**Kick-off: cordless tracked pool cleaning robot**

A pool-equipment rental firm wants a cordless robot on tracks that cleans pool floors and walls. Its units go to a new customer every few days. They get dragged over coping, dropped on decks and returned full of leaves. We plan 1,500 a year.

What it must do:

- Work at 10 m depth, sealed to IP68, in chlorinated or salt water, at 0 to 45 °C and in full sun.
- Clean for 2 hours per charge at a mean draw of 170 W. The depot's test benches take 25.9 V packs.
- Cover the floor of a 25 x 12.5 m pool in one charge, and climb the walls.
- Hold at least 1.5 litres of dirt and keep back anything over 0.6 mm. The customer empties it without tools.
- Weigh no more than 25 kg dry and fit a 600 x 500 x 420 mm van bay.
- Survive being lifted out full of water: 400 N at the lifting point.
- Be impossible to start in the van.
- Let the depot change worn running gear and cleaning edges with hand tools, without opening anything sealed.

It must charge within 2 hours at the firm's existing inductive wall stations. A station's pad is 90 mm across, stands 25 mm out from the pool wall and has its centre 147 mm above the floor. The matching receiver is a potted disc, 86 mm across and 23 mm thick, rated 250 W at 30 V. It works over a gap of 5 to 15 mm.

Factory cost should stay under 1,400 euros, with tooling spread over five years.

We are a general appliance maker. Machining, sheet metal, welding, plastics and board assembly are in house. Castings, extrusions, forgings, springs, rubber and foam come from regional suppliers.

**Design reasoning**

**What the water and the customer ask**

Ten metres of water is 0.1 N/mm² on anything dry. Two hours at 170 W is 340 Wh. The lift of 400 N allows for a robot of about 21 kg plus some 20 litres of trapped water. On a wall the robot has to press itself on, so its weight under water must be a few newtons. Grit, drops and strangers' hands decide the rest.

**A small dry box in a flooded shell**

I could seal the whole body. It would displace about 26 litres, so the robot would need more than 26 kg to sink, and the limit is 25. Instead a sealed hull of 336 x 210 mm holds the battery, track motors and boards, and the shell around it floods and serves as the suction chamber.

At depth the hull's lid carries 336 x 210 x 0.1 = 7.1 kN. Ribs 14 mm high stiffen it, and the battery cradle's long walls prop it from below. The pressure also pushes the lid onto its O-ring.

**Filter below, turbines at the ends**

A filter that opens from above would suit the customer, but the hull is in the way. It lies in a tray under the hull instead, and four hand latches release the tray. The price is that the customer lifts nearly the whole robot off it.

One central turbine would take the handle's place over the centre of mass. Two turbines, 95 mm either side of the middle, leave that place free and press both ends of the tracks on the wall. The handle sits between their outlet stacks, only 12 mm above them, so the height stays at 365 mm.

**Driving the tracks through a closed wall**

A shaft seal beside the track would sit in grit, on a shaft that the belt pulls sideways. I use a magnetic coupling: ten 18 x 8 mm magnets on each side of the 4 mm hull wall, 11 mm apart face to face. By estimate it slips at 3.1 N m, which also protects the gearbox when a track jams.

Putting the coupling on the wheel's own axis would ask 4.5 N m of it, more than it holds. So it drives the wheel through a 24:60 toothed belt:

- Motor: 30 W at 3,000 rpm gives 0.095 N m.
- After the 30:1 gearbox at 65 % efficiency: 1.9 N m at the coupling.
- At the wheel: about 4.5 N m and 40 rpm, or 20 m/min on the track's 81.5 mm pitch radius.

That is 55 N per side. Drag at this speed is about 500 x 1.1 x 0.14 m² x 0.34² = 9 N and the weight on a wall 6 N, so each side needs about 8 N. The rest is for grit and for flexing the track, which I can't calculate. The gearbox is chosen for its 500 N axial rating, against an estimated magnet pull of 150 N.

An eccentric stub axle tensions the belt. A stay holds its outer end, so that the belt doesn't bend the hull wall.

The wheels run on polymer bushes on two 16 mm axles. With all 206 N on one wheel, an axle sees 206 x 98 / 169 = 119 MPa where a screw crosses it to hold it to the hull. A load that lands suddenly already doubles it to 238 MPa, and annealed 316 yields at about 205. So the axles are duplex steel 1.4462, good for 450 MPa, at a higher price. That is 3.8 times the robot's weight on one wheel. At the track's outer edge, 125 mm from the screw, it is 3.0 times. A hard drop may exceed it, which is to be tested; an axle that bends has to be thicker or held nearer the wheel.

**Tracks that stay on**

A joined belt would fail at its joint, so each track is one EPDM loop, moulded 1 % short. Lugs 5.5 mm high run between the drum's ribs. The drum's flange and the outer disc keep them there.

**Holding on to a wall**

Three foam floats, 4.2 litres in all, lift 4.2 x 0.9 x 9.81 = 37 N. With them the robot weighs about 6 N under water; without them, 43 N. That the foam keeps its volume at 10 m is to be tested. Jets and suction should press it on with about 22 N, so standing still takes a friction of 6 / 22 = 0.27. Drag would raise that to 0.68 at full speed, but only to 0.34 at 8 m/min, so it has to climb slowly.

**Moving water and keeping the dirt**

Each 87 mm propeller should move 17 m³/h. Through the narrowest part of an intake, about 3,000 mm², that is 1.6 m/s. It takes 0.16 N m plus an estimated 0.03 for the seals, against the motor's 0.2. That margin is thin and rests on an estimate, so the torque has to be measured before release, and the propeller's pitch reduced if it is too high.

These shafts do cross the wall, through two lip seals each. They run in largely filtered water with hardly any side load, at only 1.2 m/s on an 8 mm shaft, so a second pair of magnetic couplings isn't worth its cost. The 316 caps that hold the seals also carry the motors' heat into the water.

The basket holds about 1.9 litres under 0.5 mm mesh. Silicone flaps over its intakes keep the dirt in when the flow stops.

**Lifted out full**

The handle's two M5 screws take 200 N each. A 3 mm steel plate spreads this under the shell's plinth, close to two cross ribs. Four M4 screws hang the hull's lid from the shell; even the whole 400 N would put only 100 N on each.

Inside, the water first stands up to the outlets, 0.31 m above the tray's floor. On a tray of 0.46 x 0.256 m it pushes down with 358 N, or 90 N per latch. I design each latch for 100 N, which leaves too little for the tray's own weight and uneven sharing: each has to be recalculated and pull-tested for 150 N.

**Plastics, metals and the cost limit**

At 1,500 a year moulds pay, the more so when one serves several pieces. The left side is therefore the right one turned half round. One mould each serves the four wheel drums, the discs, the latch levers, the latch hooks and the ribbed inserts, and both propellers are the same. The sole plate is laser-cut PP sheet and needs no mould.

- Shell, tray and wheels are ASA, for sun and chlorine.
- The hull is glass-filled PBT, which hardly swells in water as nylon would.
- Latches and pulleys are acetal, because they slide.
- Wet metal is 316, except for the duplex axles. Aluminium stays in the dry hull. The 430 steel behind the wet magnets is welded into an acetal can.

Moulded pieces get draft, even walls and cored bosses.

**Charging, wiring and the stop key**

Parked, the track fins touch the pool wall 260 mm from the robot's middle. The receiver's face is at 225 mm, so a pad standing out 25 mm leaves a 10 mm gap.

The pack is seven cells in series and five in parallel, of 3.2 Ah each: 25.9 V, 16 Ah and 414 Wh. Only the coil's lead crosses the lid, through a gland. The other leads stay in the dry hull and end in plugs. Each turbine lead has a loop, so that the lid can be lifted before it is unplugged.

A pull-out key carries a magnet that closes a reed switch under the lid. With the key out, the robot is off.

**Building and servicing it**

Track drives, battery and drive boards go into the hull, then the finished lid closes it for a leak test. Axles, couplings, pods, wheels and tracks follow, then the shell, and last the tray.

A track comes off after its two wheel discs. A belt also needs the side pod, the wheel and the stay removed. The hull stays shut for both.

**Check against the brief**

- Size: met, 520 x 444 x 365 mm with the tracks fitted, against 600 x 500 x 420.
- Mass: met, 21 kg against 25.
- 10 m and IP68: to be tested, the turbine seals above all.
- 0 to 45 °C, sun, chlorine and salt: to be tested.
- 2 hours at 170 W: 414 / 170 = 2.4 h with a new pack. With cells of 2.75 Ah, 356 Wh in all, a pack that has lost 5 % would fall short. Those of 3.2 Ah cover a loss of 17 %, though a full charge then takes 1.9 h before taper. The mean draw itself is to be tested.
- 25.9 V: met.
- Floor area: 2,400 m of travel x 0.23 m of brush = 550 m² against 312 m². Overlap and turns are to be tested.
- Walls: to be tested.
- Drops on decks: to be tested, the axles above all.
- Dirt volume: met, 1.9 litres against 1.5.
- 0.6 mm: missed. The mesh itself holds back 0.5 mm, but an estimated 450 mm² of gaps in the suction chamber lets unfiltered water past it. The tray's ends need the sponge tape that its sides have. But beside the latches the tray's wall stands next to the shell's and not under it, and the bare ends are the stop that the latches draw the tray up to. A path for the tape and another stop have to be worked out. Other gaps over 0.6 mm must be found and closed, or meshed where they let air out. The latches will shut harder, and whether they still hold a full tray against the added tape is to be tested.
- Emptying without tools: met, by hand latches and a basket that lifts out.
- 400 N lift: to be tested, with the latches at 150 N each. I estimate 20 MPa in the shell.
- No start in the van: met with the key out. A loose key can be lost. If it stays in, the lid's water sensor keeps the main switch open in air; whether it does so when wet or dirty is to be tested.
- Depot repairs: met for tracks, belts, wheel bushes and brushes. New turbine seals need the hull opened.
- Charging: the gap is met at 10 mm. The receiver's 250 W at 30 V are 8.3 A, so the pack's 16 Ah take 1.9 h before taper, and a full charge misses the 2 hours. After 2 hours the pack, even a worn one, must hold the 13.1 Ah of a 2-hour run, which is to be tested; a longer stay fills it. Whether the firm takes that for charged has still to be asked; if not, the cells must be smaller.
- Cost: not costed, so the 1,400 euros stay open until pieces, labour and tooling are priced. Shared moulds, the cut sole plate and lip seals on the turbines serve it.

Two more weak spots remain. The leading brush row may push light dirt ahead of it. And while the other latches still hold the tray up, a lever stops short of full opening until its hook is flipped out. Trials must show whether the strips need wider gaps and the hooks a mark.

I have yet to put the tape at the tray's ends and the closing or meshing of the other gaps into the model below. Both hold up its release.

design.py (build123d, millimetres) builds the pieces and their assembly, and ends with product, the parts list, where each made piece names the folder of its shop programs. Its other words: bodies: what moves as one, the first standing still; joins: how the copies of a body hold; joints: a tree, each at 0 in the pose drawn; holds_by: the pair that keeps a setting, or hand, or load; stops: copies that meet at the end of a range; couples: gears, screws, belts and cables; followers: pushed along until they touch; rolls: how it runs on the floor; cables: drawn only; order: each copy with the way it comes from, and how far; show: about six seconds of the product at work; comes_out: pulls right out; along: threaded on before the wire is fixed; pushed: stays until it is moved on; limbs: a latch, tab or flap that bends as part of its piece; yearly: how many are made in a year; spec: the ratings, loads, sizes and flows of such a product; drives: what moves each axis. Part 1 of 3:

FILE: design.py
"""Cordless tracked pool cleaner with two turbines, magnetic track drives and inductive charging.

+x is the charging end, -y the right side. The left side is the right one turned half round about z.
Pieces of a side are built with z pointing outward and measured from the robot's middle plane.
"""
import functools
from math import asin, atan2, copysign, cos, degrees, pi, radians, sin, sqrt, tan

from build123d import *


# ---------------------------------------------------------------- running gear
AXLE_X, AXLE_Z = 158, 102
DISC_R, DISC_FLAT_R, DISC_RING_R, DISC_WALL = 80, 40, 56, 3
DISC_CENTRE, DISC_RIM = 199, 207  # the face is dished
SCREW_CIRCLE, SCREW_LAG, FLOOD_HOLE_R, FLOOD_HOLE_D = 16, 2.5, 66, 5
DRUM_R, DRUM_BACK, DRUM_WEB, DRUM_END, DRUM_TEETH = 81, 144.5, 4, 192, 21
HUB_IN, HUB_OUT, JOURNAL_D, BUSH_D, BUSH_L, WHEEL_INSERT_D, WHEEL_INSERT_DEPTH = 142, 186, 12, 14, 15, 7, 11
AXLE_D, AXLE_SHOULDER, AXLE_END, AXLE_SCREW_Y, AXLE_FLAT = 16, 140.8, 187.4, 78, 6.5
TRACK_IN, TRACK_OUT, TRACK_T, TRACK_ARCH, TRACK_FINS = 149, 203, 7, 5, 47
TRACK_R = DRUM_R - 3  # over the drum's ribs, inside its flange
LOOP_X = AXLE_X - 3  # the loop is moulded 1% short in its runs, and drawn so: stretched over the drums it pulls with 25 N
FIN_ROOT, FIN_TOP, FIN_BLEND, FLAP_T, FLAP_END, FLAP_GAP = 8, 4, 3.5, 3, 222, 3.6
LUG_H, LUG_W, LUG_END = 5.5, 7, 190
FIN_STEP = 360 / DRUM_TEETH
ARCH_DROP, LOOP_DROP = ((x**2 - TRACK_ARCH**2) / (2 * TRACK_ARCH) for x in (AXLE_X, LOOP_X))  # centre of the upper run below the axles, as fitted and as moulded

# ---------------------------------------------------------------- belt drive: HTD 5M, 400 long, 9 wide
BELT_PITCH, BELT_TEETH, BELT_IN, BELT_W, BELT_CORD = 5, 80, 131.5, 9, 0.57
SMALL_TEETH, LARGE_TEETH, PULLEY_IN, PULLEY_SCREW_R = 24, 60, 130.5, 32
SMALL_R, LARGE_R = (n * BELT_PITCH / (2 * pi) for n in (SMALL_TEETH, LARGE_TEETH))
BELT_SPAN, COUPLING_Z = 90.4, 146
COUPLING_X = AXLE_X - sqrt(BELT_SPAN**2 - (COUPLING_Z - AXLE_Z) ** 2)
BELT_ANGLE = degrees(atan2(AXLE_Z - COUPLING_Z, AXLE_X - COUPLING_X))

# ---------------------------------------------------------------- magnetic coupling and gearmotor
MAGNETS, MAGNET_D, MAGNET_H, MAGNET_R = 10, 18, 8, 35
PLATE_D, PLATE_BORE, RING_BORE, PLATE_T, PLATE_SCREW_R, STAR_R, STAR_T = 88, 28, 52, 4, 19.5, 39, 3
CAN_D, CAN_BORE, CAN_SKIN, CAN_LID = 93.6, 46.4, 1.2, 2.5
WELD_BEAD_H, WELD_BEAD_W = 0.6, 1.6  # on the can's rims; they melt away as its lid is welded down onto the steel ring
WET_PLATE, DRY_PLATE = 116, 89  # the faces that carry the magnets; across the gap of 11 they pull with 150 N and slip at 3 N m
STUB_SEAT, THRUST_T, STUB_D, STUB_HEAD, STUB_END, STUB_HEAD_D, STUB_FLATS, STUB_BORE = 115, 2, 14, 142.3, 145.5, 17.5, 15, 6.2
STUB_THROW, STAY_T, STAY_R = 0.8, 2, 8.5  # turning the stub moves the pulley by its throw, either way
DRY_HUB_IN, DRY_HUB_D, DRY_FLANGE_D, DRY_FLANGE_T = 65, 24, 48, 6
GEAR_FACE, GEAR_D, GEAR_BOX, GEAR_MOTOR_D, GEAR_L, GEAR_PILOT, GEAR_SCREW_R, GEAR_RATIO = 61, 52, 65, 42, 130, 32, 20, 30
GEAR_SHAFT_D, GEAR_SHAFT_END, KEY_W, KEY_L, KEY_FLOOR, KEYWAY_TOP = 12, 86, 4, 16, 3.5, 7.8  # parallel key to DIN 6885
MOUNT_T, MOUNT_BEND, MOUNT_W, MOUNT_FOOT, MOUNT_PAD, MOUNT_Z, MOUNT_SCREW_X, MOUNT_SCREW_Y = 5, 6, 73, 72, 62, 108, 31, (-3, 43)

# ---------------------------------------------------------------- shell and tray
WALL, SEAM_Z, END_X, SIDE_Y = 3.5, 90, 231, 128
SHOULDER_Z, SHOULDER_ARCH, SHOULDER_R, BEAD_IN, BEAD_W, BEAD_OUT = 220, 1500, 44, 7, 5.2, 135
BAND_X, BAND_Y, BAND_R, BAND_Z, LEDGE_Z, LEDGE_ARCH = 209, 125.5, 16, 198, 245, 1300
DOME_X, DOME_Y, DOME_R, DOME_Z, CROWN_Z, CROWN_R, DOME_EDGE = 200.5, 119, 31, 220, 291, 1100, 19
STACK_X, STACK_D, STACK_WALL, STACK_FOOT, STACK_TOP = 95, 96, 3, 298, 353
STACK_LUG_R, STACK_LUG_ANGLE = 55, 45
PLINTH_END, PLINTH_MID, PLINTH_Z, PLINTH_TOP, PLINTH_ARCH = 57.5, 66, 266, 321, 1200
FIELD_R, FIELD_Z, FIELD_FLANK, FIELD_EDGE, BUMP_R, BUMP_Z = 50, 147, 20, 3, 15, 87
COVE = ((BAND_Z - 1, 5.5), (BAND_Z + 4.5, 1.2), (BAND_Z + 11, -0.5))  # the band runs out into the shoulder: z, and how far it stands out there
CHANNEL_Y, CHANNEL_W, CHANNEL_X = 92.5, 46, 211
HANDLE_X, HANDLE_W, HANDLE_T, HANDLE_FOOT, HANDLE_KNEE, HANDLE_TOP, HANDLE_BAR = 45, 26, 12, 314, 339, 365, 8
HANDLE_SCREW_X, HANDLE_PLATE_T, HANDLE_RIB_X, HANDLE_RIB_LOW, VENT_D = 23, 3, 35, 291, 8
SHELL_SCREW_X, SHELL_SCREW_Y = 198.5, 60
STOP_KEY, STOP_KEY_D, COLLAR_LOW, COLLAR_TOP, KNOB_D, KNOB_H, STOP_RING_Z, STOP_MAGNET = (-149, 60), 16, 266, 282, 24, 11, 272, (12, 10)  # behind the plinth
PLUG_W, PLUG_ABOVE, PLUG_T, PLUG_R = 28, 14, 5, 5  # the foam seal round each axle
TRAY_Z, TRAY_KNEE, TRAY_FOOT_X, TRAY_GROOVES, GROOVE_TOP = 41, 81, 218, ((47, 6.5), (120.5, 9)), 67  # the grooves' y and width
RIM_X, TAPE, TAPE_GAP = 205, 3, 2  # sponge tape on the tray's side rims and the hull's pockets, squeezed by a third
PILOT_SIDE_X, PILOT_END_Y, PILOT_TOP, PILOT_LEAD = 185, TRAY_GROOVES[0][0], 139, 8  # ribs that lead the shell onto the tray
SOLE_T, SOLE_X, SOLE_Y = 6, 219, 129
INLET_X, INLET_W, INLET_L, INLET_LOW, INLET_TOP, FLAP_SCREW_X, FLAP_SCREW_Y = 100, 22, 140, 15, 60, 120, (-56, 0, 56)
DRAIN_Y, SOLE_SCREW_X, SOLE_SCREW_Y = 110, 60, 112
FILTER_X, FILTER_Y, FILTER_LOW, FILTER_RIM, FILTER_TOP, FILTER_WALL, MESH_T = 166, 102, 48, 82, 85, 2, 0.5  # 2 litres
BRUSH_X, BRUSH_T, BRUSH_REACH, STRIP_W, STRIP_Y = 187, 2.5, 24, 16.5, (9, 27, 45, 63, 90, 108)
BRUSH_SCREW_X, BRUSH_SCREW_Y, BAR_T = 174, (-99, 0, 99), 2

# ---------------------------------------------------------------- latches and ribbed inserts
LEVER_PIVOT, HOOK_PIVOT, PIN_D, LEVER_SWING = (225, 116.5), (225, 99), 4, 120  # open, the hook reaches 18 higher: down to a tray that lies on the floor
LATCH_FACE, LATCH_HALF, TONGUE_HALF, LEVER_BACK, LEVER_LOW, LEVER_TOP, HOOK_TOP = 230, 19, 11, 218.5, 79, 121, 137.5
TAB_Z, TAB_W, TAB_T, TAB_ROOT, NUB_H, NUB_W = 92.5, 4.6, 1.2, 227, 0.7, 3.5  # a spring tab in each leg of a lever, whose nub swings clear above the seam
KEEPER_PLAY = 0.25  # the tray's tape takes it up; passing dead centre, a lever draws the tray up by as much
KEEPER_X, KEEPER_Z, RIBS, RIB_LOW, RIB_PITCH, INSERT_SCREW_Z, INSERT_SCREW_Y = 221.5, 134, 6, 161, 7, 157, 12

# ---------------------------------------------------------------- side pods
PANEL_FACE, PANEL_BACK, PANEL_WALL, PANEL_LOW, PANEL_TOP, SKID_LOW = 207, 146, 3, 54, 172.5, 26.5
PANEL_EDGE = ((79, 62), (69, 105), (101, PANEL_TOP + 0.5))  # the waist, from below
SKID_FOOT_X, GUIDE_X, GUIDE_IN, GUIDE_OUT = 55, 86, 151, 189
FRAME_T, FRAME_X, FRAME_IN, FRAME_OUT, FRAME_TOP, POD_SCREW_X, POD_SCREW_Y = 3, 46, 128.5, 188, 169.5, 34, 174
SIDE_SCREWS = [(x, z) for x in (-17, 17) for z in (108, 148)]

# ---------------------------------------------------------------- sealed hull
HULL_X, HULL_Y, HULL_R, HULL_WALL, HULL_LOW, HULL_TOP = 168, 105, 26, 4, 92, 206
SHELF_X, SHELF_Z, FLANGE_W, FLANGE_T, FLANGE_LUG = 125, 114, 14, 4.5, 8.2
POCKET_BACK, POCKET_FRONT, POCKET_KNEE, POCKET_FOOT, POCKET_WALL = -33.5, 132, 125, (112, 97), 3.4
CORD_D, GROOVE_W, GROOVE_H = 3.5, 4.6, 2.7
LID_T, LID_RIB, TOWER_D, TOWER_TOP, TOWER_FINS, PORT_X, PORT_Y, PORT_Z = 4, 224, 68, 284, 5, 149, 26, 215
LID_RIB_T, LID_RIB_X, LID_RIB_Y = 3.2, (-134, -95, -39, 0, 39, 95, 134), (-78, -42, 42, 78)
CAP_D, CAP_SPIGOT, CAP_T, CAP_BOSS, CAP_TOP, CAP_RING, CAP_CORD, SEAL_D, SEAL_W, SEAL_SEAT = 62, 48, 3, 24, 296, 52, 2.5, 16, 5, 294
PUMP_D, PUMP_L, PUMP_PILOT, PUMP_SCREW_R, SHAFT_D, SHAFT_TIP_D, SHAFT_FLAT = 57, 62, 22, 19, 8, 7, 2.8
PROP_Z, PROP_H, PROP_D, PROP_HUB, PROP_PITCH, BLADES = 304, 22, 87, 17, 30, 3
PACK_X, PACK_Y, PACK_Z, PACK_H = 36.5, 68.5, 100, 99
CABLE_NOTCHES = {"link": (-56, 4), "coil": (-65, 6), "sensor": (58, 3)}  # y and diameter of the leads that cross the battery
BOARD_X, BOARD_W, BOARD_L, BOARD_R, BOARD_Z, BOARD_T = 133, 54, 164, 3, 128, 1.6
BOARD_HOLES = [(x, y) for x in (-4, 22) for y in (-64, 64)] + [(-4, 0)]
CONTROL_Z, PLUG_H = 199, 12
DRIVE_PLUGS = {"track": (-19, 43), "turbine": (-19, -38), "supply": (-19, 0)}
CONTROL_PLUGS = {"battery": (-17, 70), "front": (-19, 10), "rear": (-19, -22), "coil": (16.5, 54), "sensor": (-20, -46)}
COIL_D, COIL_BACK, COIL_FACE, COIL_SCREW_Y, COIL_MOUNT_T, COIL_EAR_X, COIL_EAR_Y, COIL_EAR_Z = 86, 202, 225, 25, 2, 189, 20, 218
FLOAT_REAR, FLOAT_FRONT, FLOAT_IN, FLOAT_OUT, FLOAT_BRIDGE = -108, 182, 50, 108, 18
LID_SCREWS = [(x, s * (HULL_Y + 8)) for s in (-1, 1) for x in (-140, -84, -28, 28, 84, 140)]
LID_SCREWS += [(s * (HULL_X + 8), y) for s in (-1, 1) for y in (-78, -26, 26, 78)]

# Holes for screws
PILOT_42, CLEAR_4, CLEAR_5, CLEAR_6 = 3.3, 4.5, 5.5, 6.5

ADD, CUT, COMMON = Mode.ADD, Mode.SUBTRACT, Mode.INTERSECT
BASE = (Align.CENTER, Align.CENTER, Align.MIN)
CENTRE = [(0, 0)]
SIDE = Plane.XZ  # the right side: x forward, y up, z outward
HALVES = [Rot(0, 0, 0), Rot(0, 0, 180)]
SIDE_PLANES = [Plane(half * SIDE.location) for half in HALVES]


# ================================================================ features that many pieces share
def polar(r, angle, centre=(0, 0)):
    return (centre[0] + r * cos(radians(angle)), centre[1] + r * sin(radians(angle)))


def ring_of(count, r, start=0):
    return [polar(r, start + k * 360 / count) for k in range(count)]


def mirrored(points):
    """A right half's points, followed by their images in x."""
    return [*points, *[(-x, y) for x, y in reversed(points)]]


def outline(points, plane=Plane.XY, radius=0):
    with BuildSketch(plane) as sketch:
        with BuildLine():
            Polyline(*points, close=True)
        make_face()
        if radius:
            fillet(sketch.vertices(), radius)
    return sketch.sketch


def turned(points, mode=ADD):
    """Revolves an outline of (r, z) about z."""
    revolve(outline(points, Plane.XZ), Axis.Z, mode=mode)


def facing(plane, at, z0, z1):
    return Plane(plane.from_local_coords((*at, z0)), plane.x_dir, plane.z_dir * (1 if z1 > z0 else -1))


def post(places, d, z0, z1, draft=0, mode=ADD, plane=Plane.XY):
    """Round bosses or holes, d across at z0 and narrowing toward z1."""
    height = abs(z1 - z0)
    with Locations(*[facing(plane, at, z0, z1).location for at in places]):
        if draft:
            Cone(d / 2, d / 2 - height * tan(radians(draft)), height, align=BASE, mode=mode)
        else:
            Cylinder(d / 2, height, align=BASE, mode=mode)


def slab(places, w, h, z0, z1, draft=0, r=0, mode=ADD, plane=Plane.XY):
    """Blocks, ribs or pockets, w by h at z0 and narrowing toward z1."""
    with BuildPart() as block:
        with BuildSketch():
            RectangleRounded(w, h, r) if r else Rectangle(w, h)
        extrude(amount=abs(z1 - z0), taper=draft)
    with Locations(*[facing(plane, at, z0, z1).location for at in places]):
        add(block.part, mode=mode)


def arch(top, radius, mode=COMMON):
    """A cylinder across the robot whose crown lies at this height."""
    with Locations((0, 0, top - radius)):
        Cylinder(radius, 400, rotation=(90, 0, 0), mode=mode)


def lean(height, angle=0.5):
    return height * tan(radians(angle))


def both_ends(points):
    return [*points, *[(-x, -y) for x, y in points]]


CHANNELS = both_ends([(1, -CHANNEL_Y), (1, CHANNEL_Y)])
STACKS = both_ends([(STACK_X, 0)])
TURBINES = [half * Pos(STACK_X, 0) for half in HALVES]
STACK_LUGS = [polar(STACK_LUG_R, 180 + s * STACK_LUG_ANGLE) for s in (-1, 1)]
STACK_SCREWS = both_ends([(STACK_X + x, y) for x, y in STACK_LUGS])
HANDLE_SCREWS = both_ends([(HANDLE_SCREW_X, 0)])
SHELL_SCREWS = both_ends([(SHELL_SCREW_X, -SHELL_SCREW_Y), (SHELL_SCREW_X, SHELL_SCREW_Y)])
LID_TOP, PUMP_FACE = HULL_TOP + LID_T, TOWER_TOP - LID_T
INSERT_SCREWS = [(a * CHANNEL_Y + b * INSERT_SCREW_Y, INSERT_SCREW_Z) for a in (-1, 1) for b in (-1, 1)]
POD_SCREWS = [(s * POD_SCREW_X, -POD_SCREW_Y) for s in (-1, 1)]
AXLE_SCREWS = both_ends([(AXLE_X, -AXLE_SCREW_Y), (AXLE_X, AXLE_SCREW_Y)])
MOUNT_SCREWS = [(s * MOUNT_SCREW_X, -y) for s in (-1, 1) for y in MOUNT_SCREW_Y]
BRUSH_SCREWS = both_ends([(BRUSH_SCREW_X, y) for y in BRUSH_SCREW_Y])
SOLE_SCREWS = both_ends([(SOLE_SCREW_X, -SOLE_SCREW_Y), (SOLE_SCREW_X, SOLE_SCREW_Y)])
DRAINS = both_ends([(0, DRAIN_Y)])
INLETS = both_ends([(INLET_X, 0)])
FLAP_SCREWS = [(FLAP_SCREW_X, y) for y in FLAP_SCREW_Y]
PORTS = [(PORT_X, y) for y in (0, PORT_Y, -PORT_Y)]  # the coil's gland, the water sensor, the relief valve
COIL_EARS = [(COIL_EAR_X, s * COIL_EAR_Y) for s in (-1, 1)]
WHEEL_SCREWS = ring_of(3, SCREW_CIRCLE, -SCREW_LAG)
PULLEY_SCREWS = ring_of(3, PULLEY_SCREW_R, 60)
PLATE_SCREWS = ring_of(3, PLATE_SCREW_R, 90)
GEAR_SCREWS = ring_of(4, GEAR_SCREW_R, 45)
PUMP_SCREWS = ring_of(4, PUMP_SCREW_R, 45)
COUPLING = (COUPLING_X, COUPLING_Z)
PLUG_HEIGHT = AXLE_Z - SEAM_Z + PLUG_ABOVE
PLUG_CENTRE = (0, PLUG_ABOVE - PLUG_HEIGHT / 2)
STUB_SCREW = polar(STUB_THROW, BELT_ANGLE + 90, COUPLING)
SLOT_W, WINDOW_BACK, WINDOW_TOP = 52, -24.5, 155.5  # the side wall's window for the coupling pulley and the pod's bosses


# ================================================================ shell
def end_x(z):
    """The end face leans in by one degree."""
    return END_X - lean(z - SEAM_Z, 1)


def side_view(t, low):
    """The outline that runs up the ends and arches over the tracks, t inside the skin."""
    corner = end_x(SHOULDER_Z - 18) - t
    top = SHOULDER_Z - SHOULDER_ARCH + sqrt((SHOULDER_ARCH - t) ** 2 - corner**2)
    with BuildSketch(Plane.XZ) as view:
        with BuildLine():
            Polyline((corner, top), (end_x(low) - t, low), (t - end_x(low), low), (-corner, top))
            ThreePointArc((-corner, top), (0, SHOULDER_Z - t), (corner, top))
        make_face()
        fillet(view.vertices().group_by(Axis.Y)[-1], SHOULDER_R - t)
    return view.sketch


def lower_body(t):
    low = SEAM_Z - (1 if t else 0)
    with BuildPart() as body:
        extrude(side_view(t, low), SIDE_Y, both=True)
        if t:
            slab(CENTRE, 600, 2 * (SIDE_Y - t + 0.4), low, SHOULDER_Z, 0.5, mode=COMMON)
        else:
            fillet([e for e in body.edges() if abs(e.center().Y) > SIDE_Y - 0.1 and e.center().Z > low + 1], 1.5)
        with BuildPart() as field:  # the flat face in front of the coil
            depth = END_X - BAND_X + 8
            post([(0, FIELD_Z)], 2 * (FIELD_R - t + lean(depth, FIELD_FLANK)), END_X - depth, END_X, FIELD_FLANK, plane=Plane.YZ)
            extrude(outline([(BAND_X - 20, SEAM_Z), (END_X - t, SEAM_Z), (end_x(SHOULDER_Z) - t, SHOULDER_Z), (BAND_X - 20, SHOULDER_Z)], Plane.XZ), SIDE_Y, both=True, mode=COMMON)
            if not t:
                fillet(field.faces().sort_by(Axis.X)[-1].edges(), FIELD_EDGE)
    return body.part


def band(t):
    with BuildPart() as step:
        slab(CENTRE, 2 * (BAND_X - t), 2 * (BAND_Y - t), BAND_Z, LEDGE_Z + 5, 2, BAND_R - t)
        arch(LEDGE_Z - t, LEDGE_ARCH - t)
        if not t:
            fillet(step.faces().sort_by(Axis.Z)[-1].edges(), 2)
            for z, out in COVE:
                with BuildSketch(Plane.XY.offset(z)):
                    RectangleRounded(2 * (BAND_X + out), 2 * BAND_Y - 1, BAND_R + out / 2)
            loft()
    return step.part


def dome(t):
    with BuildPart() as top:
        slab(CENTRE, 2 * (DOME_X - t), 2 * (DOME_Y - t), DOME_Z, CROWN_Z + 5, 8, DOME_R - t)
        with Locations((0, 0, CROWN_Z - CROWN_R)):
            Sphere(CROWN_R - t, rotation=(0, 90, 0), mode=COMMON)
        fillet(top.faces().sort_by(Axis.Z)[-1].edges(), DOME_EDGE - t)
    return top.part


def plinth(t):
    """Round at each stack, swelling between them."""
    swell = PLINTH_MID - PLINTH_END
    angle = degrees(atan2((STACK_X**2 - swell**2) / (2 * swell), STACK_X))
    x, y = polar(PLINTH_END - t, angle, (STACK_X, 0))
    with BuildPart() as rise:
        with BuildSketch(Plane.XY.offset(PLINTH_Z)):
            with BuildLine():
                for s in (1, -1):
                    ThreePointArc((s * x, -s * y), (s * (STACK_X + PLINTH_END - t), 0), (s * x, s * y))
                    ThreePointArc((s * x, s * y), (0, s * (PLINTH_MID - t)), (-s * x, s * y))
            make_face()
        extrude(amount=PLINTH_TOP + 4 - PLINTH_Z, taper=2)
        arch(PLINTH_TOP - t, PLINTH_ARCH - t)
        if not t:
            fillet(rise.faces().sort_by(Axis.Z)[-1].edges(), 3)
    return rise.part


@functools.cache
def shell_skin(t=0):
    """The shell as a solid; with t, the room that lies t inside it."""
    with BuildPart() as skin:
        add(dome(t))
        add(plinth(t))
        if not t:
            foot = [e for e in skin.edges() if e.geom_type == GeomType.BSPLINE and abs(e.center().Y) < PLINTH_MID and abs(e.center().X) < STACK_X + PLINTH_END and e.center().Z < CROWN_Z]
            fillet(foot, 3.5)
        add(band(t))
        add(lower_body(t))
        slab([(s * (CHANNEL_X + 20), y) for s, y in CHANNELS], 42 + 2 * t, CHANNEL_W + 2 + 2 * t, SHOULDER_Z - 14 - 2 * t, SEAM_Z - 2, 0.5, mode=CUT)
        slab(CENTRE, 2 * (HANDLE_X + 7 + t), HANDLE_W + 1.2 + 2 * t, PLINTH_TOP + 1, HANDLE_FOOT - t, 1, mode=CUT)  # the handle's seat runs out into the stacks' holes
    return skin.part


def bead():
    """The rim that frames the track on the right side."""
    path = Wire([e for e in side_view(BEAD_IN, SEAM_Z - 3).edges() if e.center().Z > SEAM_Z])
    start = path.vertices().sort_by(Axis.X)[-1]
    with BuildPart() as rim:
        with BuildSketch(Plane.XY.offset(start.Z)) as section:
            with Locations((start.X, -(SIDE_Y - 1 + BEAD_OUT) / 2)):
                Trapezoid(BEAD_W, BEAD_OUT - SIDE_Y + 1, 88, rotation=180)
            fillet(section.vertices().group_by(Axis.Y)[0], 2)
        sweep(path=path.moved(Location((0, -SIDE_Y, 0))))
        split(bisect_by=Plane.XY.offset(SEAM_Z))
    return rim.part


def side_slots(grow=0):
    """Open to the seam, so that the shell lifts off the axles, the coupling pulley and the pod's bosses with the tracks on."""
    low, half = SEAM_Z - 6, PLUG_W / 2
    with BuildSketch() as slots:
        with Locations((COUPLING_X, COUPLING_Z - 50)):
            SlotCenterToCenter(100, SLOT_W + 2 * grow, rotation=90)
        with Locations(((WINDOW_BACK + COUPLING_X) / 2, WINDOW_TOP - 50)):
            RectangleRounded(COUPLING_X - WINDOW_BACK + 2 * grow, 100 + 2 * grow, 7.5 + grow)
        for s in (-1, 1):  # these narrow upward, and squeeze the axles' seals
            points = mirrored([(half - 0.2 + grow, low), (half - 1.7 + grow, AXLE_Z + PLUG_ABOVE - 1.5 + grow)])
            add(outline([(s * AXLE_X + x, z) for x, z in points], radius=PLUG_R - 1 + grow))
    return slots.sketch


@functools.cache
def shell_moulding():
    with BuildPart() as shell:
        add(shell_skin())
        add(shell_skin(WALL), mode=CUT)
        with Locations(*HALVES):
            add(bead())
        with BuildPart():  # bosses under the ledge, which stand on the lid's ears
            post(SHELL_SCREWS, 10.4, LEDGE_Z + 5, LID_TOP, 0.7)
            slab([(x + copysign(5, x), y) for x, y in SHELL_SCREWS], 6, 2.8, LEDGE_Z, LID_TOP, 0.7)
            add(shell_skin(WALL / 2), mode=COMMON)
        with BuildPart():  # two ribs carry the handle's pull to the plinth's walls
            slab(both_ends([(HANDLE_RIB_X, 0)]), 3, 2 * PLINTH_MID, PLINTH_TOP, HANDLE_RIB_LOW, 0.6)
            add(shell_skin(WALL / 2), mode=COMMON)
        for end in (COLLAR_TOP, COLLAR_LOW):
            post([STOP_KEY], STOP_KEY_D + 7, COLLAR_TOP - 4.5, end, 1)
        post([STOP_KEY], STOP_KEY_D + 0.6, COLLAR_TOP, COLLAR_LOW, 0.5, CUT)
        post([STOP_KEY], STOP_KEY_D + 2, COLLAR_TOP, COLLAR_TOP - 2, 25, CUT)
        post(SHELL_SCREWS, 5, LID_TOP, LID_TOP + 8.7, mode=CUT)
        post(SHELL_SCREWS, 4.8, LID_TOP + 8.7, LID_TOP + 16.5, 1, CUT)
        post(STACK_SCREWS, 9, PLINTH_TOP - WALL - 0.5, STACK_FOOT + STACK_WALL, 1)
        post(STACK_SCREWS, PILOT_42 + 0.15, STACK_FOOT, PLINTH_TOP - WALL - 2, 0.6, CUT)
        post(STACKS, STACK_D + 1.2, PLINTH_TOP + 1, STACK_FOOT + 8, 0.5, CUT)
        post(HANDLE_SCREWS, CLEAR_5, HANDLE_FOOT + 1, HANDLE_FOOT - 5, mode=CUT)
        post([(0, BUMP_Z)], 2 * BUMP_R + 0.6, END_X - 8, END_X + 1, mode=CUT, plane=Plane.YZ)
        post([(0, BUMP_Z)], 2 * BUMP_R + 0.6, 8 - END_X, -END_X - 1, mode=CUT, plane=Plane.YZ)
        for side in SIDE_PLANES:
            extrude(side.offset(SIDE_Y - 5) * side_slots(), 6, dir=side.z_dir, mode=CUT)
    return shell.part


def make_shell():
    with BuildPart() as shell:
        add(shell_moulding())
        post(CENTRE, VENT_D, HANDLE_FOOT + 1, HANDLE_FOOT - 5, mode=CUT)
        for s in (-1, 1):
            post(INSERT_SCREWS, CLEAR_4, s * (CHANNEL_X - 6), s * CHANNEL_X, mode=CUT, plane=Plane.YZ)
    return shell.part


def channel_x(z):
    """The floor of a latch channel."""
    return CHANNEL_X - 1 + lean(SHOULDER_Z - 14 - z)


GRILLE_RINGS = ((8, 14.5, 4), (17, 23.5, 6), (26, 32.5, 8), (35, 42, 10))  # inner and outer radius, slots


def make_outlet_stack():
    """Outlet tube with its grille; the propeller runs in its bore."""
    r, flare = STACK_D / 2 - 0.3, lean(STACK_TOP - STACK_FOOT)
    with BuildPart() as stack:
        turned([(0, STACK_TOP), (r, STACK_TOP), (r + flare, STACK_FOOT), (r + flare - STACK_WALL, STACK_FOOT), (r - STACK_WALL, STACK_TOP - STACK_WALL), (0, STACK_TOP - STACK_WALL)])
        fillet(stack.edges().filter_by(GeomType.CIRCLE).group_by(Axis.Z)[-1], 1)
        for inner, outer, count in GRILLE_RINGS:
            with BuildSketch(Plane.XY.offset(STACK_TOP - STACK_WALL)):
                Circle(outer)
                Circle(inner, mode=CUT)
                with PolarLocations((inner + outer) / 2, count, 15 * count):
                    Rectangle(10, 2.5, mode=CUT)
            extrude(amount=STACK_WALL, mode=CUT)
        with BuildSketch(Plane.XY.offset(STACK_FOOT)):  # lugs
            for s in (-1, 1):
                with PolarLocations(STACK_LUG_R - 5, 1, 180 + s * STACK_LUG_ANGLE):
                    SlotCenterToCenter(10, 11)
            Circle(r - 1, mode=CUT)
            with Locations(*STACK_LUGS):
                Circle(CLEAR_4 / 2, mode=CUT)
        extrude(amount=STACK_WALL)
    return stack.part


def handle_view(t, floor):
    """The handle's D, t inside its outline."""
    with BuildSketch(Plane.XZ) as view:
        with BuildLine():
            knee = HANDLE_KNEE + 4 - t * 0.4
            Polyline((HANDLE_X - t, knee), (HANDLE_X - t, floor), (t - HANDLE_X, floor), (t - HANDLE_X, knee))
            ThreePointArc((t - HANDLE_X, knee), (0, HANDLE_TOP - t), (HANDLE_X - t, knee))
        make_face()
        fillet(view.vertices().group_by(Axis.Y)[-1], 20 - t)
    return view.sketch.face()


def drafted_both_ways(face, half, draft=0.6, mode=ADD):
    """A profile in the xz plane, drawn to each side with draft."""
    with BuildPart() as side:
        extrude(face, half, taper=draft)
        mirror(about=Plane.XZ)
    add(side.part, mode=mode)


def make_handle():
    half = HANDLE_W / 2
    with BuildPart() as handle:
        drafted_both_ways(handle_view(0, HANDLE_FOOT), half, 0.6)
        with BuildPart(mode=CUT):
            extrude(handle_view(HANDLE_T, HANDLE_FOOT + HANDLE_BAR).moved(Location((0, half, 0))), half, taper=0.6)
            mirror(about=Plane.XZ)
        fillet([e for e in handle.edges() if abs(e.center().Y) > half - 0.1 and e.center().Z > HANDLE_FOOT + HANDLE_BAR + 1], 1.5)
        with BuildPart(mode=CUT):  # the groove in each face cores the grip
            extrude(handle_view(4.3, HANDLE_FOOT + 4).moved(Location((0, half, 0))), half - 2, taper=1)
            with BuildPart(mode=CUT):
                extrude(handle_view(7.4, HANDLE_FOOT).moved(Location((0, 2, 0))), half, dir=(0, 1, 0), taper=1)
            for x, width, floor in ((0, 34, 2), (HANDLE_SCREW_X, 14, 5.5), (HANDLE_X - 10.2, 11.6, 2)):  # and the foot
                slab({(s * x, HANDLE_FOOT + HANDLE_BAR / 2) for s in (-1, 1)}, width, 3, -half, -floor, 1, plane=SIDE)
            mirror(about=Plane.XZ)
        post(HANDLE_SCREWS, 6, HANDLE_FOOT - 1, HANDLE_FOOT + HANDLE_BAR + 1, mode=CUT)
    return handle.part


def make_handle_plate():
    """Takes the handle's pull to the plinth's two ribs."""
    with BuildPart() as plate:
        slab(CENTRE, 2 * HANDLE_RIB_X - 4, HANDLE_W + 6, 0, HANDLE_PLATE_T, r=4)
        post(HANDLE_SCREWS, CLEAR_5, 0, HANDLE_PLATE_T, mode=CUT)
    return plate.part


STOP_KEY_L, STOP_GROOVE_D, STOP_GROOVE_W = COLLAR_TOP - LID_TOP - 0.5, STOP_KEY_D - 2.8, 2.6


def make_stop_key():
    """Its magnet shuts the reed switch under the hull's lid: with the key pulled out, the robot is off."""
    r, knob, top, groove = STOP_KEY_D / 2, KNOB_D / 2, STOP_KEY_L + KNOB_H, STOP_KEY_L - COLLAR_TOP + STOP_RING_Z
    with BuildPart() as key:
        turned([(0, 0), (r - 0.5, 0), (r, 0.5), (r, STOP_KEY_L), (knob, STOP_KEY_L), (knob, top), (0, top)])
        add(Pos(0, 0, groove - STOP_GROOVE_W / 2) * ring(STOP_GROOVE_D, KNOB_D, STOP_GROOVE_W), mode=CUT)
        add(Pos(0, 0, STOP_KEY_L + 2) * ring(STOP_KEY_D, KNOB_D + 2, KNOB_H - 5), mode=CUT)  # for the fingers
        post(CENTRE, STOP_MAGNET[0] + 0.1, 0, STOP_MAGNET[1], mode=CUT)
    return key.part


def make_axle_seal():
    """Closes the shell's slot round an axle, so that the turbines draw through the filter only."""
    with BuildPart() as seal:
        slab([PLUG_CENTRE], PLUG_W, PLUG_HEIGHT, 0, PLUG_T, r=PLUG_R)
        post(CENTRE, AXLE_D - 1, 0, PLUG_T, mode=CUT)
    return seal.part


# ================================================================ ribbed inserts and latches, built on their channel's middle
def shoulder_x(z):
    """The shell's end where it rounds over."""
    centre_z = SHOULDER_Z - 11.5 - SHOULDER_R
    return end_x(centre_z) - SHOULDER_R + sqrt(SHOULDER_R**2 - max(z - centre_z, 0) ** 2)


def insert_pockets(grow=0):
    """They core the block that the screws go into."""
    back, top = CHANNEL_X - 2, RIB_LOW - 1.5 + grow
    with BuildPart() as pockets:
        extrude(outline([(back, RIB_LOW - 12.5 - grow), (back + 14 + grow, top - 1 - 2 * grow), (back + 14 + grow, top - 0.3), (back, top)], Plane.XZ), CHANNEL_W, both=True)
        with BuildPart(mode=COMMON):
            for y, width in ((0, 16.6), (-INSERT_SCREW_Y - 6, 4.6), (INSERT_SCREW_Y + 6, 4.6)):
                slab([(y, INSERT_SCREW_Z)], width + 2 * grow, 30, back, back + 16, 1, plane=Plane.YZ)
    return pockets.part


def make_ribbed_insert():
    """Six ribs that follow the shoulder; its foot is the keeper that the latch hooks over."""
    back, lip, top = channel_x(INSERT_SCREW_Z), KEEPER_X, RIB_LOW + (RIBS - 1) * RIB_PITCH
    foot = KEEPER_Z - 9
    points = [(channel_x(foot), foot), (lip - 1, foot), (lip + 2.5, foot + 3), (lip + 2.5, KEEPER_Z - 1.2), (lip + 1, KEEPER_Z - KEEPER_PLAY), (lip - 0.3, KEEPER_Z - KEEPER_PLAY), (lip - 1.5, KEEPER_Z - 2.2), (lip - 1.7, foot + 4),
              (back + 3.2, foot + 4), (back + 3.2, RIB_LOW - 13)]
    for k in range(RIBS):
        z = RIB_LOW + k * RIB_PITCH
        if k:
            points.append((back + 3, z - 1.7))
        points += [(shoulder_x(z - 1.5) - 0.3, z - 1.5), (shoulder_x(z + 1.5) - 0.3, z + 1.5)]
        if k < RIBS - 1:
            points.append((back + 3, z + 1.7))
    points.append((channel_x(top + 5), top + 5))
    with BuildPart() as insert:
        drafted_both_ways(outline(points, Plane.XZ).face(), CHANNEL_W / 2 - 0.1, 0.5)
        add(insert_pockets(), mode=CUT)
        post([(s * INSERT_SCREW_Y, INSERT_SCREW_Z) for s in (-1, 1)], PILOT_42 + 0.1, back - 1, back + 11.5, 0.6, CUT, Plane.YZ)
    return insert.part


def lever_moulding():
    mid, height, back = (LEVER_LOW + LEVER_TOP) / 2, LEVER_TOP - LEVER_LOW, LEVER_BACK - 0.5
    with BuildPart() as lever:
        slab([(0, mid)], 2 * LATCH_HALF, height, LEVER_BACK, LATCH_FACE, 1, 2, plane=Plane.YZ)
        fillet(lever.faces().sort_by(Axis.X)[-1].edges(), 1.2)
        for s in (-1, 1):  # the tabs' nubs snap into the ears' grooves, and let go at 14 N on the lever's foot
            nub = [(LEVER_BACK, LATCH_HALF - 0.5), (LEVER_BACK, LATCH_HALF + NUB_H), (LEVER_BACK + 0.8, LATCH_HALF + NUB_H - 0.02), (LEVER_BACK + 1.65, LATCH_HALF - 0.5)]
            extrude(outline([(x, s * y) for x, y in nub], Plane.XY.offset(TAB_Z + (TAB_W - NUB_W) / 2)), NUB_W / 2, both=True)
            slab([(s * (LATCH_HALF - TAB_T - 1.7), TAB_Z)], 3.4, TAB_W + 2.6, back, TAB_ROOT, 1, mode=CUT, plane=Plane.YZ)
            slab([(s * LATCH_HALF, TAB_Z + a * (TAB_W + 1.3) / 2) for a in (-1, 1)], 4, 1.3, back, TAB_ROOT, 1, mode=CUT, plane=Plane.YZ)
        slab([(0, LEVER_TOP)], 2 * TONGUE_HALF + 0.9, 2 * (LEVER_TOP - HOOK_PIVOT[1] + 9.6), back, LATCH_FACE + 1, 0.6, mode=CUT, plane=Plane.YZ)
        slab([(0, LEVER_LOW + 4)], 2 * LATCH_HALF - 8, 17, back, LATCH_FACE - 3, 1, mode=CUT, plane=Plane.YZ)  # finger room
        slab([(s * (LATCH_HALF - 3.4), mid + 7) for s in (-1, 1)], 2.4, height - 19, back, LATCH_FACE - 3, 1, mode=CUT, plane=Plane.YZ)  # cores the legs
    return lever.part


def make_latch_lever():
    """A U that swings between the tray's ears and carries the hook 2 past centre."""
    with BuildPart() as lever:
        add(lever_moulding())
        post([LEVER_PIVOT], PIN_D + 0.1, -LATCH_HALF - 1, LATCH_HALF + 1, mode=CUT, plane=SIDE)
        post([HOOK_PIVOT], PIN_D - 0.1, -LATCH_HALF - 1, LATCH_HALF + 1, mode=CUT, plane=SIDE)
    return lever.part


def make_latch_hook():
    (x, z), k = HOOK_PIVOT, KEEPER_X
    inner, head = LATCH_FACE - 2.8, LEVER_TOP + 2
    with BuildPart() as hook:
        with BuildSketch(Plane.XZ) as tongue:
            Polygon((LATCH_FACE, head + 2), (inner, head + 2), (inner, z + 5.5), (x - 1.8, z + 4.3), (x - 4.3, z + 1.8), (x - 4.3, z - 1.8), (x - 1.8, z - 4.3), (x + 2.5, z - 5), (x + 2.5, z - 7.5), (LATCH_FACE, z - 7.5), align=None)
        drafted_both_ways(tongue.sketch.face(), TONGUE_HALF, 1)
        claw = [(LATCH_FACE, head), (LATCH_FACE, HOOK_TOP - 2.5), (LATCH_FACE - 2.5, HOOK_TOP), (k - 3.2, HOOK_TOP), (k - 5.2, HOOK_TOP - 2), (k - 5.2, KEEPER_Z - 2.5), (k - 2.3, KEEPER_Z - 2.5), (k - 0.9, KEEPER_Z),
                (inner - 1.5, KEEPER_Z), (inner, KEEPER_Z - 1.5), (inner, head)]
        drafted_both_ways(outline(claw, Plane.XZ).face(), LATCH_HALF)
        for s in (-1, 1):
            post([HOOK_PIVOT], PIN_D + 0.4, s * TONGUE_HALF, 0, 0.7, CUT, SIDE)
    return hook.part


# ================================================================ tray, filter and brushes
EAR_IN, EAR_T = LATCH_HALF + 0.3, 3.4


@functools.cache
def tray_skin(t=0):
    top, low = SEAM_Z + (1 if t else 0), TRAY_Z + t
    (inner_y, inner_w), (corner_y, corner_w) = TRAY_GROOVES
    with BuildPart() as skin:
        extrude(outline(mirrored([(TRAY_FOOT_X - 0.7 * t, low), (END_X - 0.5 - t, TRAY_KNEE), (END_X - t, top)]), Plane.XZ), SIDE_Y, both=True)
        slab(CENTRE, 600, 2 * (SIDE_Y - t * 0.9 + lean(TAPE_GAP + 0.5, 1)), top, low - 1, 1, mode=COMMON)
        for s in (-1, 1):
            slab([(s * (CHANNEL_X + 20), y) for y in (-CHANNEL_Y, CHANNEL_Y)], 42 + 2 * t, 2 * (EAR_IN + lean(SEAM_Z - TRAY_Z + 1, 1) + t), TRAY_Z - 1, SEAM_Z + 2, 1, 4 + t, CUT)
            slab([(s * (TRAY_FOOT_X + 12), a * inner_y) for a in (-1, 1)], 28 + 2 * t, inner_w + 2 * t, TRAY_Z - 1, GROOVE_TOP + t, 1, mode=CUT)
            slab([(s * (TRAY_FOOT_X + 12), a * corner_y) for a in (-1, 1)], 28 + 2 * t, 20 if t else corner_w, TRAY_Z - 1, GROOVE_TOP + t, 1, mode=CUT)
    return skin.part


def latch_ear():
    """The ear on a lever's +y side: a groove takes the lever's nub, and its top is bevelled to enter the shell's channel."""
    back, front, groove, out = CHANNEL_X + 1.5, LATCH_FACE - 0.5, LEVER_BACK - 0.6, EAR_IN + EAR_T
    plan = [(back, EAR_IN), (groove, EAR_IN), (groove, EAR_IN + 0.6), (groove + 1.6, EAR_IN + 0.6), (groove + 2, EAR_IN), (front - 2, EAR_IN), (front, EAR_IN + 0.9), (front, out), (back, out)]
    with BuildPart() as ear:
        extrude(outline(plan, Plane.XY.offset(SEAM_Z)), LEVER_TOP - SEAM_Z, taper=0.5)
        extrude(outline([(back - 1, LEVER_TOP - 5), (back + 3, LEVER_TOP), (front - 2.5, LEVER_TOP), (front + 1, LEVER_TOP - 3.5), (front + 1, SEAM_Z), (back - 1, SEAM_Z)], Plane.XZ), out + 1, both=True, mode=COMMON)
        extrude(outline([(out, LEVER_TOP - 4), (out, LEVER_TOP + 1), (out - 1.5, LEVER_TOP + 1)], Plane.YZ), END_X, both=True, mode=CUT)
    return ear.part


def pilot_rib(wall, rim, angle):
    """A blade along x, whose edge runs up the inside of a wall at this x and then falls away from it."""
    knee = LEVER_TOP + 1
    edge = wall - 0.4 - lean(knee - SEAM_Z, angle)
    with BuildPart() as rib:
        view = [(wall - 18, TRAY_Z), (wall + 2, TRAY_Z), (wall + 2, rim), (wall - 0.4, rim), (edge, knee), (edge - PILOT_LEAD, PILOT_TOP), (edge - PILOT_LEAD - 2.5, PILOT_TOP)]
        extrude(outline(view, Plane.XZ), 2, both=True)
        slab([(wall, 0)], 60, 3.4, TRAY_Z, PILOT_TOP, 0.5, mode=COMMON)
    return rib.part


def tray_end():
    """What stands above the seam at one end: the ears for the latches, the pilot ribs, and the half round that centres the shell."""
    ear, side_rib, end_rib = latch_ear(), pilot_rib(SIDE_Y - 0.9 * WALL, SEAM_Z - TAPE_GAP, 1.5), pilot_rib(END_X - WALL, SEAM_Z, 3)
    with BuildPart() as end:
        with Locations((0, -CHANNEL_Y), (0, CHANNEL_Y)):
            add([ear, ear.mirror(Plane.XZ)])
        stops = [(CHANNEL_X + 2.7, a * CHANNEL_Y + b * (EAR_IN - 3.2)) for a in (-1, 1) for b in (-1, 1)]
        slab(stops, 9.5, 2.4, SEAM_Z, LEVER_LOW + 3, 0.5)  # the shut levers lie on these
        with BuildPart():
            post([(0, BUMP_Z)], 2 * BUMP_R, END_X - WALL, END_X, plane=Plane.YZ)
            slab([(END_X - WALL / 2, 0)], WALL, 40, SEAM_Z, SEAM_Z + BUMP_R, 1, mode=COMMON)
        with BuildPart():
            for s in (-1, 1):
                add([Pos(PILOT_SIDE_X, 0) * Rot(0, 0, 90 * s) * side_rib, Pos(0, s * PILOT_END_Y) * end_rib])
            with BuildPart(mode=COMMON):
                add(tray_skin(WALL / 2))
                slab(CENTRE, 2 * END_X, 2 * SIDE_Y, SEAM_Z, PILOT_TOP)
    return end.part


def rim_relief():
    """The side rims lie lower than the seam, for their tape."""
    return outline(mirrored([(RIM_X, SEAM_Z - TAPE_GAP), (RIM_X + TAPE_GAP + 1, SEAM_Z + 1)]), Plane.XZ)


@functools.cache
def tray_moulding():
    floor, boss, spout = TRAY_Z + WALL, TRAY_Z + 15, INLET_TOP - 2
    with BuildPart() as tray:
        add(tray_skin())
        add(tray_skin(WALL), mode=CUT)
        extrude(rim_relief(), SIDE_Y + 1, both=True, mode=CUT)
        with Locations(*HALVES):
            add(tray_end())
        # Intakes with the spouts that the filter stands over, ribs under it, bosses, drains
        slab(INLETS, INLET_W + 6, INLET_L + 6, floor, spout, 1, 6)
        chamfer([e for e in tray.edges() if abs(e.center().Z - spout) < 0.01 and abs(abs(e.center().X) - INLET_X) < INLET_W and abs(e.center().Y) < INLET_L / 2 + 4], 1.2)
        slab(INLETS, INLET_W + 7, INLET_L + 7, TRAY_Z, INLET_LOW, 1, 6.5)
        slab(INLETS, INLET_W + 1.2, INLET_L + 1.2, INLET_LOW, spout, 1, 3.6, CUT)
        slab(both_ends([(70, 0), (FILTER_X - 16, 0)]), 2.4, 2 * FILTER_Y - 30, floor, FILTER_LOW, 2)
        post(BRUSH_SCREWS + SOLE_SCREWS, 9, floor, boss, 1)
        post(BRUSH_SCREWS + SOLE_SCREWS, PILOT_42, TRAY_Z, boss, mode=CUT)
        post(DRAINS, 4, TRAY_Z, floor, mode=CUT)
        post([polar(7.5, k * 60, at) for at in DRAINS for k in range(6)], 5, TRAY_Z, floor, mode=CUT)
    return tray.part


def make_tray():
    with BuildPart() as tray:
        add(tray_moulding())
        for s in (-1, 1):
            for y in (-CHANNEL_Y, CHANNEL_Y):
                post([(s * LEVER_PIVOT[0], LEVER_PIVOT[1])], PIN_D - 0.1, y - CHANNEL_W / 2, y + CHANNEL_W / 2, mode=CUT, plane=SIDE)
    return tray.part


def make_sole_plate():
    with BuildPart() as sole:
        slab(CENTRE, 2 * SOLE_X, 2 * SOLE_Y, 0, SOLE_T, r=8)
        slab(INLETS, INLET_W + 8, INLET_L + 8, 0, SOLE_T, r=7, mode=CUT)
        post(DRAINS, 27, 0, SOLE_T, mode=CUT)
        post(BRUSH_SCREWS + SOLE_SCREWS, 6, 0, SOLE_T, mode=CUT)
    return sole.part


FLAP_W, FLAP_L, INLET_FLAP_T, FLAP_X = 44, INLET_L + 14, 2, INLET_X + 4
FLAP_ROOT, FLAP_LIFT = FLAP_SCREW_X - 5, 35


def make_inlet_flap():
    """Silicone of 60 Shore A. Lifts with the flow, and keeps the dirt in when the turbines stop and when the robot is lifted out full of water."""
    with BuildPart() as flap:
        slab([(FLAP_X, 0)], FLAP_W, FLAP_L, 0, INLET_FLAP_T, r=5)
        post(FLAP_SCREWS, CLEAR_4, 0, INLET_FLAP_T, mode=CUT)
    return flap.part


DRAIN_MESH, CHIMNEY_BORE = (120, 56), 6.7

def make_filter_basket():
    """Lifts out of the tray with the dirt in it. Its chimneys slip over the tray's spouts and carry the flaps; it drains through two windows in its floor."""
    floor = FILTER_LOW + FILTER_WALL
    with BuildPart() as basket:
        slab(CENTRE, 2 * FILTER_X, 2 * FILTER_Y, FILTER_RIM, FILTER_LOW, 1.5, 12)
        slab(CENTRE, 2 * (FILTER_X - FILTER_WALL), 2 * (FILTER_Y - FILTER_WALL), FILTER_RIM, floor, 1.5, 12 - FILTER_WALL, CUT)
        slab(INLETS, INLET_W + 11, INLET_L + 11, floor, INLET_TOP, 1, 8.5)
        post(both_ends(FLAP_SCREWS), 8.6, floor, INLET_TOP, 1)
        slab(INLETS, INLET_W + CHIMNEY_BORE, INLET_L + CHIMNEY_BORE, FILTER_LOW, INLET_TOP, 1, 6.3, CUT)
        post(both_ends(FLAP_SCREWS), PILOT_42, INLET_TOP, floor, mode=CUT)
        slab(both_ends([(DRAIN_MESH[0] / 4 - 0.5, 0)]), DRAIN_MESH[0] / 2 - 11, DRAIN_MESH[1] - 12, FILTER_LOW, floor, r=4, mode=CUT)
    return basket.part


def make_drain_mesh():
    with BuildPart() as mesh:
        slab(CENTRE, *DRAIN_MESH, 0, MESH_T, r=6)
    return mesh.part


def make_filter_frame():
    """The basket's lid: its skirt plugs into the basket, and the hull's ribs hold it down."""
    x, y = FILTER_X - FILTER_WALL - 0.1, FILTER_Y - FILTER_WALL - 0.1
    with BuildPart() as frame:
        slab(CENTRE, 2 * FILTER_X + 4, 2 * FILTER_Y + 4, FILTER_RIM, FILTER_TOP, 1.5, 14)
        slab(CENTRE, 2 * x, 2 * y, FILTER_RIM, FILTER_RIM - 6, 3, 12 - FILTER_WALL)
        slab(CENTRE, 2 * x - 4.2, 2 * y - 4.2, FILTER_RIM - 6, FILTER_RIM, 1.5, 10 - FILTER_WALL, CUT)
        with BuildSketch(Plane.XY.offset(FILTER_RIM)):
            with GridLocations(63, 47, 5, 4):
                RectangleRounded(58, 42, 4)
        extrude(amount=FILTER_TOP - FILTER_RIM, mode=CUT)
    return frame.part


def make_filter_mesh():
    with BuildPart() as mesh:
        slab(CENTRE, 2 * FILTER_X - 10, 2 * FILTER_Y - 10, 0, MESH_T, r=8)
    return mesh.part


BRUSH_TOP = TRAY_Z - SOLE_T


def brush_line(t):
    """One face of a strip, t from its middle: down from the sole plate, then curling outward on the floor."""
    bend = BRUSH_REACH - 2
    centre = (BRUSH_X + bend, bend + BRUSH_T / 2)
    return (BRUSH_X + t, BRUSH_TOP), *[polar(bend - t, a, centre) for a in (180, 225, 270)], (BRUSH_X + BRUSH_REACH + 2, BRUSH_T / 2 + t)


def make_brush():
    """A comb of twelve soft strips that sweeps the floor."""
    front, rear = brush_line(BRUSH_T / 2), brush_line(-BRUSH_T / 2)
    length = 2 * STRIP_Y[-1] + STRIP_W
    with BuildPart() as brush:
        with BuildSketch(Plane.XZ):
            with BuildLine():
                for a, b, c, d, e in (front, rear):
                    Line(a, b), ThreePointArc(b, c, d), Line(d, e)
                Line(front[0], rear[0]), Line(front[-1], rear[-1])
            make_face()
        extrude(amount=length / 2, both=True)
        slab([(BRUSH_X, s * y) for y in STRIP_Y for s in (-1, 1)], 80, STRIP_W, -1, BRUSH_TOP, mode=COMMON)
        slab([(BRUSH_X + BRUSH_T / 2 - 11, 0)], 22, length, BRUSH_TOP - BRUSH_T, BRUSH_TOP)
        post([(BRUSH_SCREW_X, y) for y in BRUSH_SCREW_Y], CLEAR_4, 0, BRUSH_TOP, mode=CUT)
    return brush.part


def make_brush_bar():
    with BuildPart() as bar:
        slab(CENTRE, 16, 2 * STRIP_Y[-1] + STRIP_W, 0, BAR_T, r=3)
        post([(0, y) for y in BRUSH_SCREW_Y], CLEAR_4, 0, BAR_T, mode=CUT)
    return bar.part


# ================================================================ tracks and wheels
def track_loop(r):
    """The area inside the loop as moulded: its ends have the radius r, and it arches between them."""
    x, y = polar(r, degrees(atan2(LOOP_DROP, LOOP_X)), (LOOP_X, 0))
    with BuildSketch() as loop:
        with BuildLine():
            ThreePointArc((x, y), (0, r + TRACK_ARCH), (-x, y))
            for s in (-1, 1):
                ThreePointArc((s * x, y), (s * (LOOP_X + r), 0), (s * LOOP_X, -r))
            Line((-LOOP_X, -r), (LOOP_X, -r))
        make_face()
    return loop.sketch


def fin_places():
    """Evenly spaced along the belt's middle line, with one at the rear end: on its inner face, with x pointing out of the loop."""
    middle, big, tangent = TRACK_R + TRACK_T / 2, LOOP_DROP + TRACK_ARCH + TRACK_R, atan2(LOOP_DROP, LOOP_X)
    end, arch = (tangent + pi / 2) * middle, (pi - 2 * tangent) * (big + TRACK_T / 2)
    pitch = (2 * end + arch + 2 * LOOP_X) / TRACK_FINS
    places = []
    for k in range(TRACK_FINS):
        s = (pi / 2 * middle + (k + 0.5) * pitch) % (TRACK_FINS * pitch)  # from the front end of the lower run
        if s < end:
            centre, r, angle = (LOOP_X, 0), TRACK_R, s / middle - pi / 2
        elif s < end + arch:
            centre, r, angle = (0, -LOOP_DROP), big, tangent + (s - end) / (big + TRACK_T / 2)
        elif s < 2 * end + arch:
            centre, r, angle = (-LOOP_X, 0), TRACK_R, pi - tangent + (s - end - arch) / middle
        else:
            centre, r, angle = (s - 2 * end - arch - LOOP_X, 0), TRACK_R, -pi / 2
        places.append(Location(polar(r, degrees(angle), centre), degrees(angle)))
    return places


def make_track():
    tip, flap = AXLE_Z - TRACK_R, DISC_R + FLAP_GAP - TRACK_R
    half = [(TRACK_T - 3, FIN_ROOT + 2), (TRACK_T - 1.8, FIN_ROOT + 2), (TRACK_T + 0.3, FIN_ROOT / 2), (tip, FIN_TOP / 2)]
    with BuildPart() as fins:
        with BuildSketch(Plane.XY.offset(TRACK_IN)) as fin:
            add(outline([*half, *[(x, -y) for x, y in reversed(half)]]))
            fillet(fin.vertices().group_by(Axis.X)[-2], FIN_BLEND)
        extrude(amount=TRACK_OUT - TRACK_IN)
        slab([((tip + flap) / 2, 0)], tip - flap, FLAP_T, TRACK_OUT, FLAP_END, 1)
        extrude(outline([(1, LUG_W / 2), (-LUG_H, LUG_W / 2 - 1), (-LUG_H, 1 - LUG_W / 2), (1, -LUG_W / 2)], Plane.XY.offset(TRACK_IN)), LUG_END - TRACK_IN, dir=(0, 0, 1))
    with BuildPart() as track:
        with BuildSketch(Plane.XY.offset(TRACK_IN)):
            add(track_loop(TRACK_R + TRACK_T))
            add(track_loop(TRACK_R), mode=CUT)
        extrude(amount=TRACK_OUT - TRACK_IN)
        with Locations(*fin_places()):
            add(fins.part)
    return track.part


DISC_SEAT = DISC_CENTRE - 6  # under the screw heads


def make_wheel_disc():
    c, w, back = DISC_CENTRE, DISC_WALL, TRACK_OUT + 0.4
    face = [(0, c - 0.4), (5, c - 0.4), (5.5, c), (DISC_FLAT_R, c), (DISC_RING_R - 1, c + 2.5), (DISC_RING_R - 0.6, c + 1.5), (DISC_RING_R + 0.6, c + 1.5), (DISC_RING_R + 1, c + 3.5), (DISC_R - 2, DISC_RIM), (DISC_R - 0.1, DISC_RIM - 1.2)]
    skirt = [(DISC_R, back), (TRACK_R - 0.2, back), (TRACK_R - 0.4, DRUM_END + 0.2), (TRACK_R - 3, DRUM_END + 0.2), (TRACK_R - 3.2, back - 1.8), (TRACK_R - 4.4, back - 0.6)]  # keeps the track's lugs on the drum
    with BuildPart() as disc:
        turned([*face, *skirt, (DISC_RING_R, c + 2.2 - w), (DISC_FLAT_R, c - w), (0, c - w)])
        post(WHEEL_SCREWS, 16, c - w, DISC_SEAT - w, 1)
        post(WHEEL_SCREWS, 11.4, DISC_SEAT - w, HUB_OUT, 1)
        post(WHEEL_SCREWS, 11.6, c + 0.1, DISC_SEAT, 1, CUT)
        post(WHEEL_SCREWS, CLEAR_6, HUB_OUT, DISC_SEAT, mode=CUT)
    return disc.part


def drum_moulding():
    web, root = DRUM_BACK + DRUM_WEB, TRACK_R - LUG_H - 0.2
    taper = lean(DRUM_END - web)
    with BuildPart() as drum:
        turned([(0, HUB_IN), (13.9, HUB_IN), (13.9, DRUM_BACK), (DRUM_R - 0.5, DRUM_BACK), (DRUM_R, DRUM_BACK + 1), (DRUM_R, web), (root, web), (root - taper, DRUM_END), (root - 3.6 + taper, DRUM_END), (root - 3.6, web),
                (10.9, web), (10.9 - taper, HUB_OUT), (0, HUB_OUT)])
        with BuildPart(mode=Mode.PRIVATE) as rib:
            slab([((TRACK_R + root - 1.6) / 2, 0)], TRACK_R - root + 1.6, 3.8, web, DRUM_END, 0.5)
        with PolarLocations(0, 2 * DRUM_TEETH, FIN_STEP / 4):
            add(rib.part)
        with BuildPart(mode=Mode.PRIVATE) as spoke:
            slab([(root / 2 + 3, 0)], root - 10, 2.8, web, HUB_OUT - 8, 0.5)
        with PolarLocations(0, 6, -SCREW_LAG):
            add(spoke.part)
        post(WHEEL_SCREWS, 12.2, web, HUB_OUT, 0.5)
        post(WHEEL_SCREWS, WHEEL_INSERT_D - 0.1, HUB_OUT, web - 1.5, 0.6, CUT)
        post(PULLEY_SCREWS, 9, web, web + 9, 1)
        post(PULLEY_SCREWS, PILOT_42 + 0.1, DRUM_BACK, web + 7, 0.6, CUT)
        post(ring_of(6, FLOOD_HOLE_R, 30 - SCREW_LAG), FLOOD_HOLE_D, DRUM_BACK, web, 1, CUT)  # they let the air out and the water in
        post(CENTRE, BUSH_D - 0.4, HUB_OUT, HUB_IN, 0.6, CUT)
        turned([(10, HUB_IN), (12.2, HUB_IN), (12, DRUM_BACK + 1), (10.2, DRUM_BACK + 1)], CUT)
    return drum.part


def make_wheel_drum():
    """A cup on the inner flange."""
    with BuildPart() as drum:
        add(drum_moulding())
        post(CENTRE, BUSH_D, HUB_IN, HUB_OUT, mode=CUT)
        post(WHEEL_SCREWS, WHEEL_INSERT_D, HUB_OUT, HUB_OUT - WHEEL_INSERT_DEPTH, mode=CUT)
    return drum.part
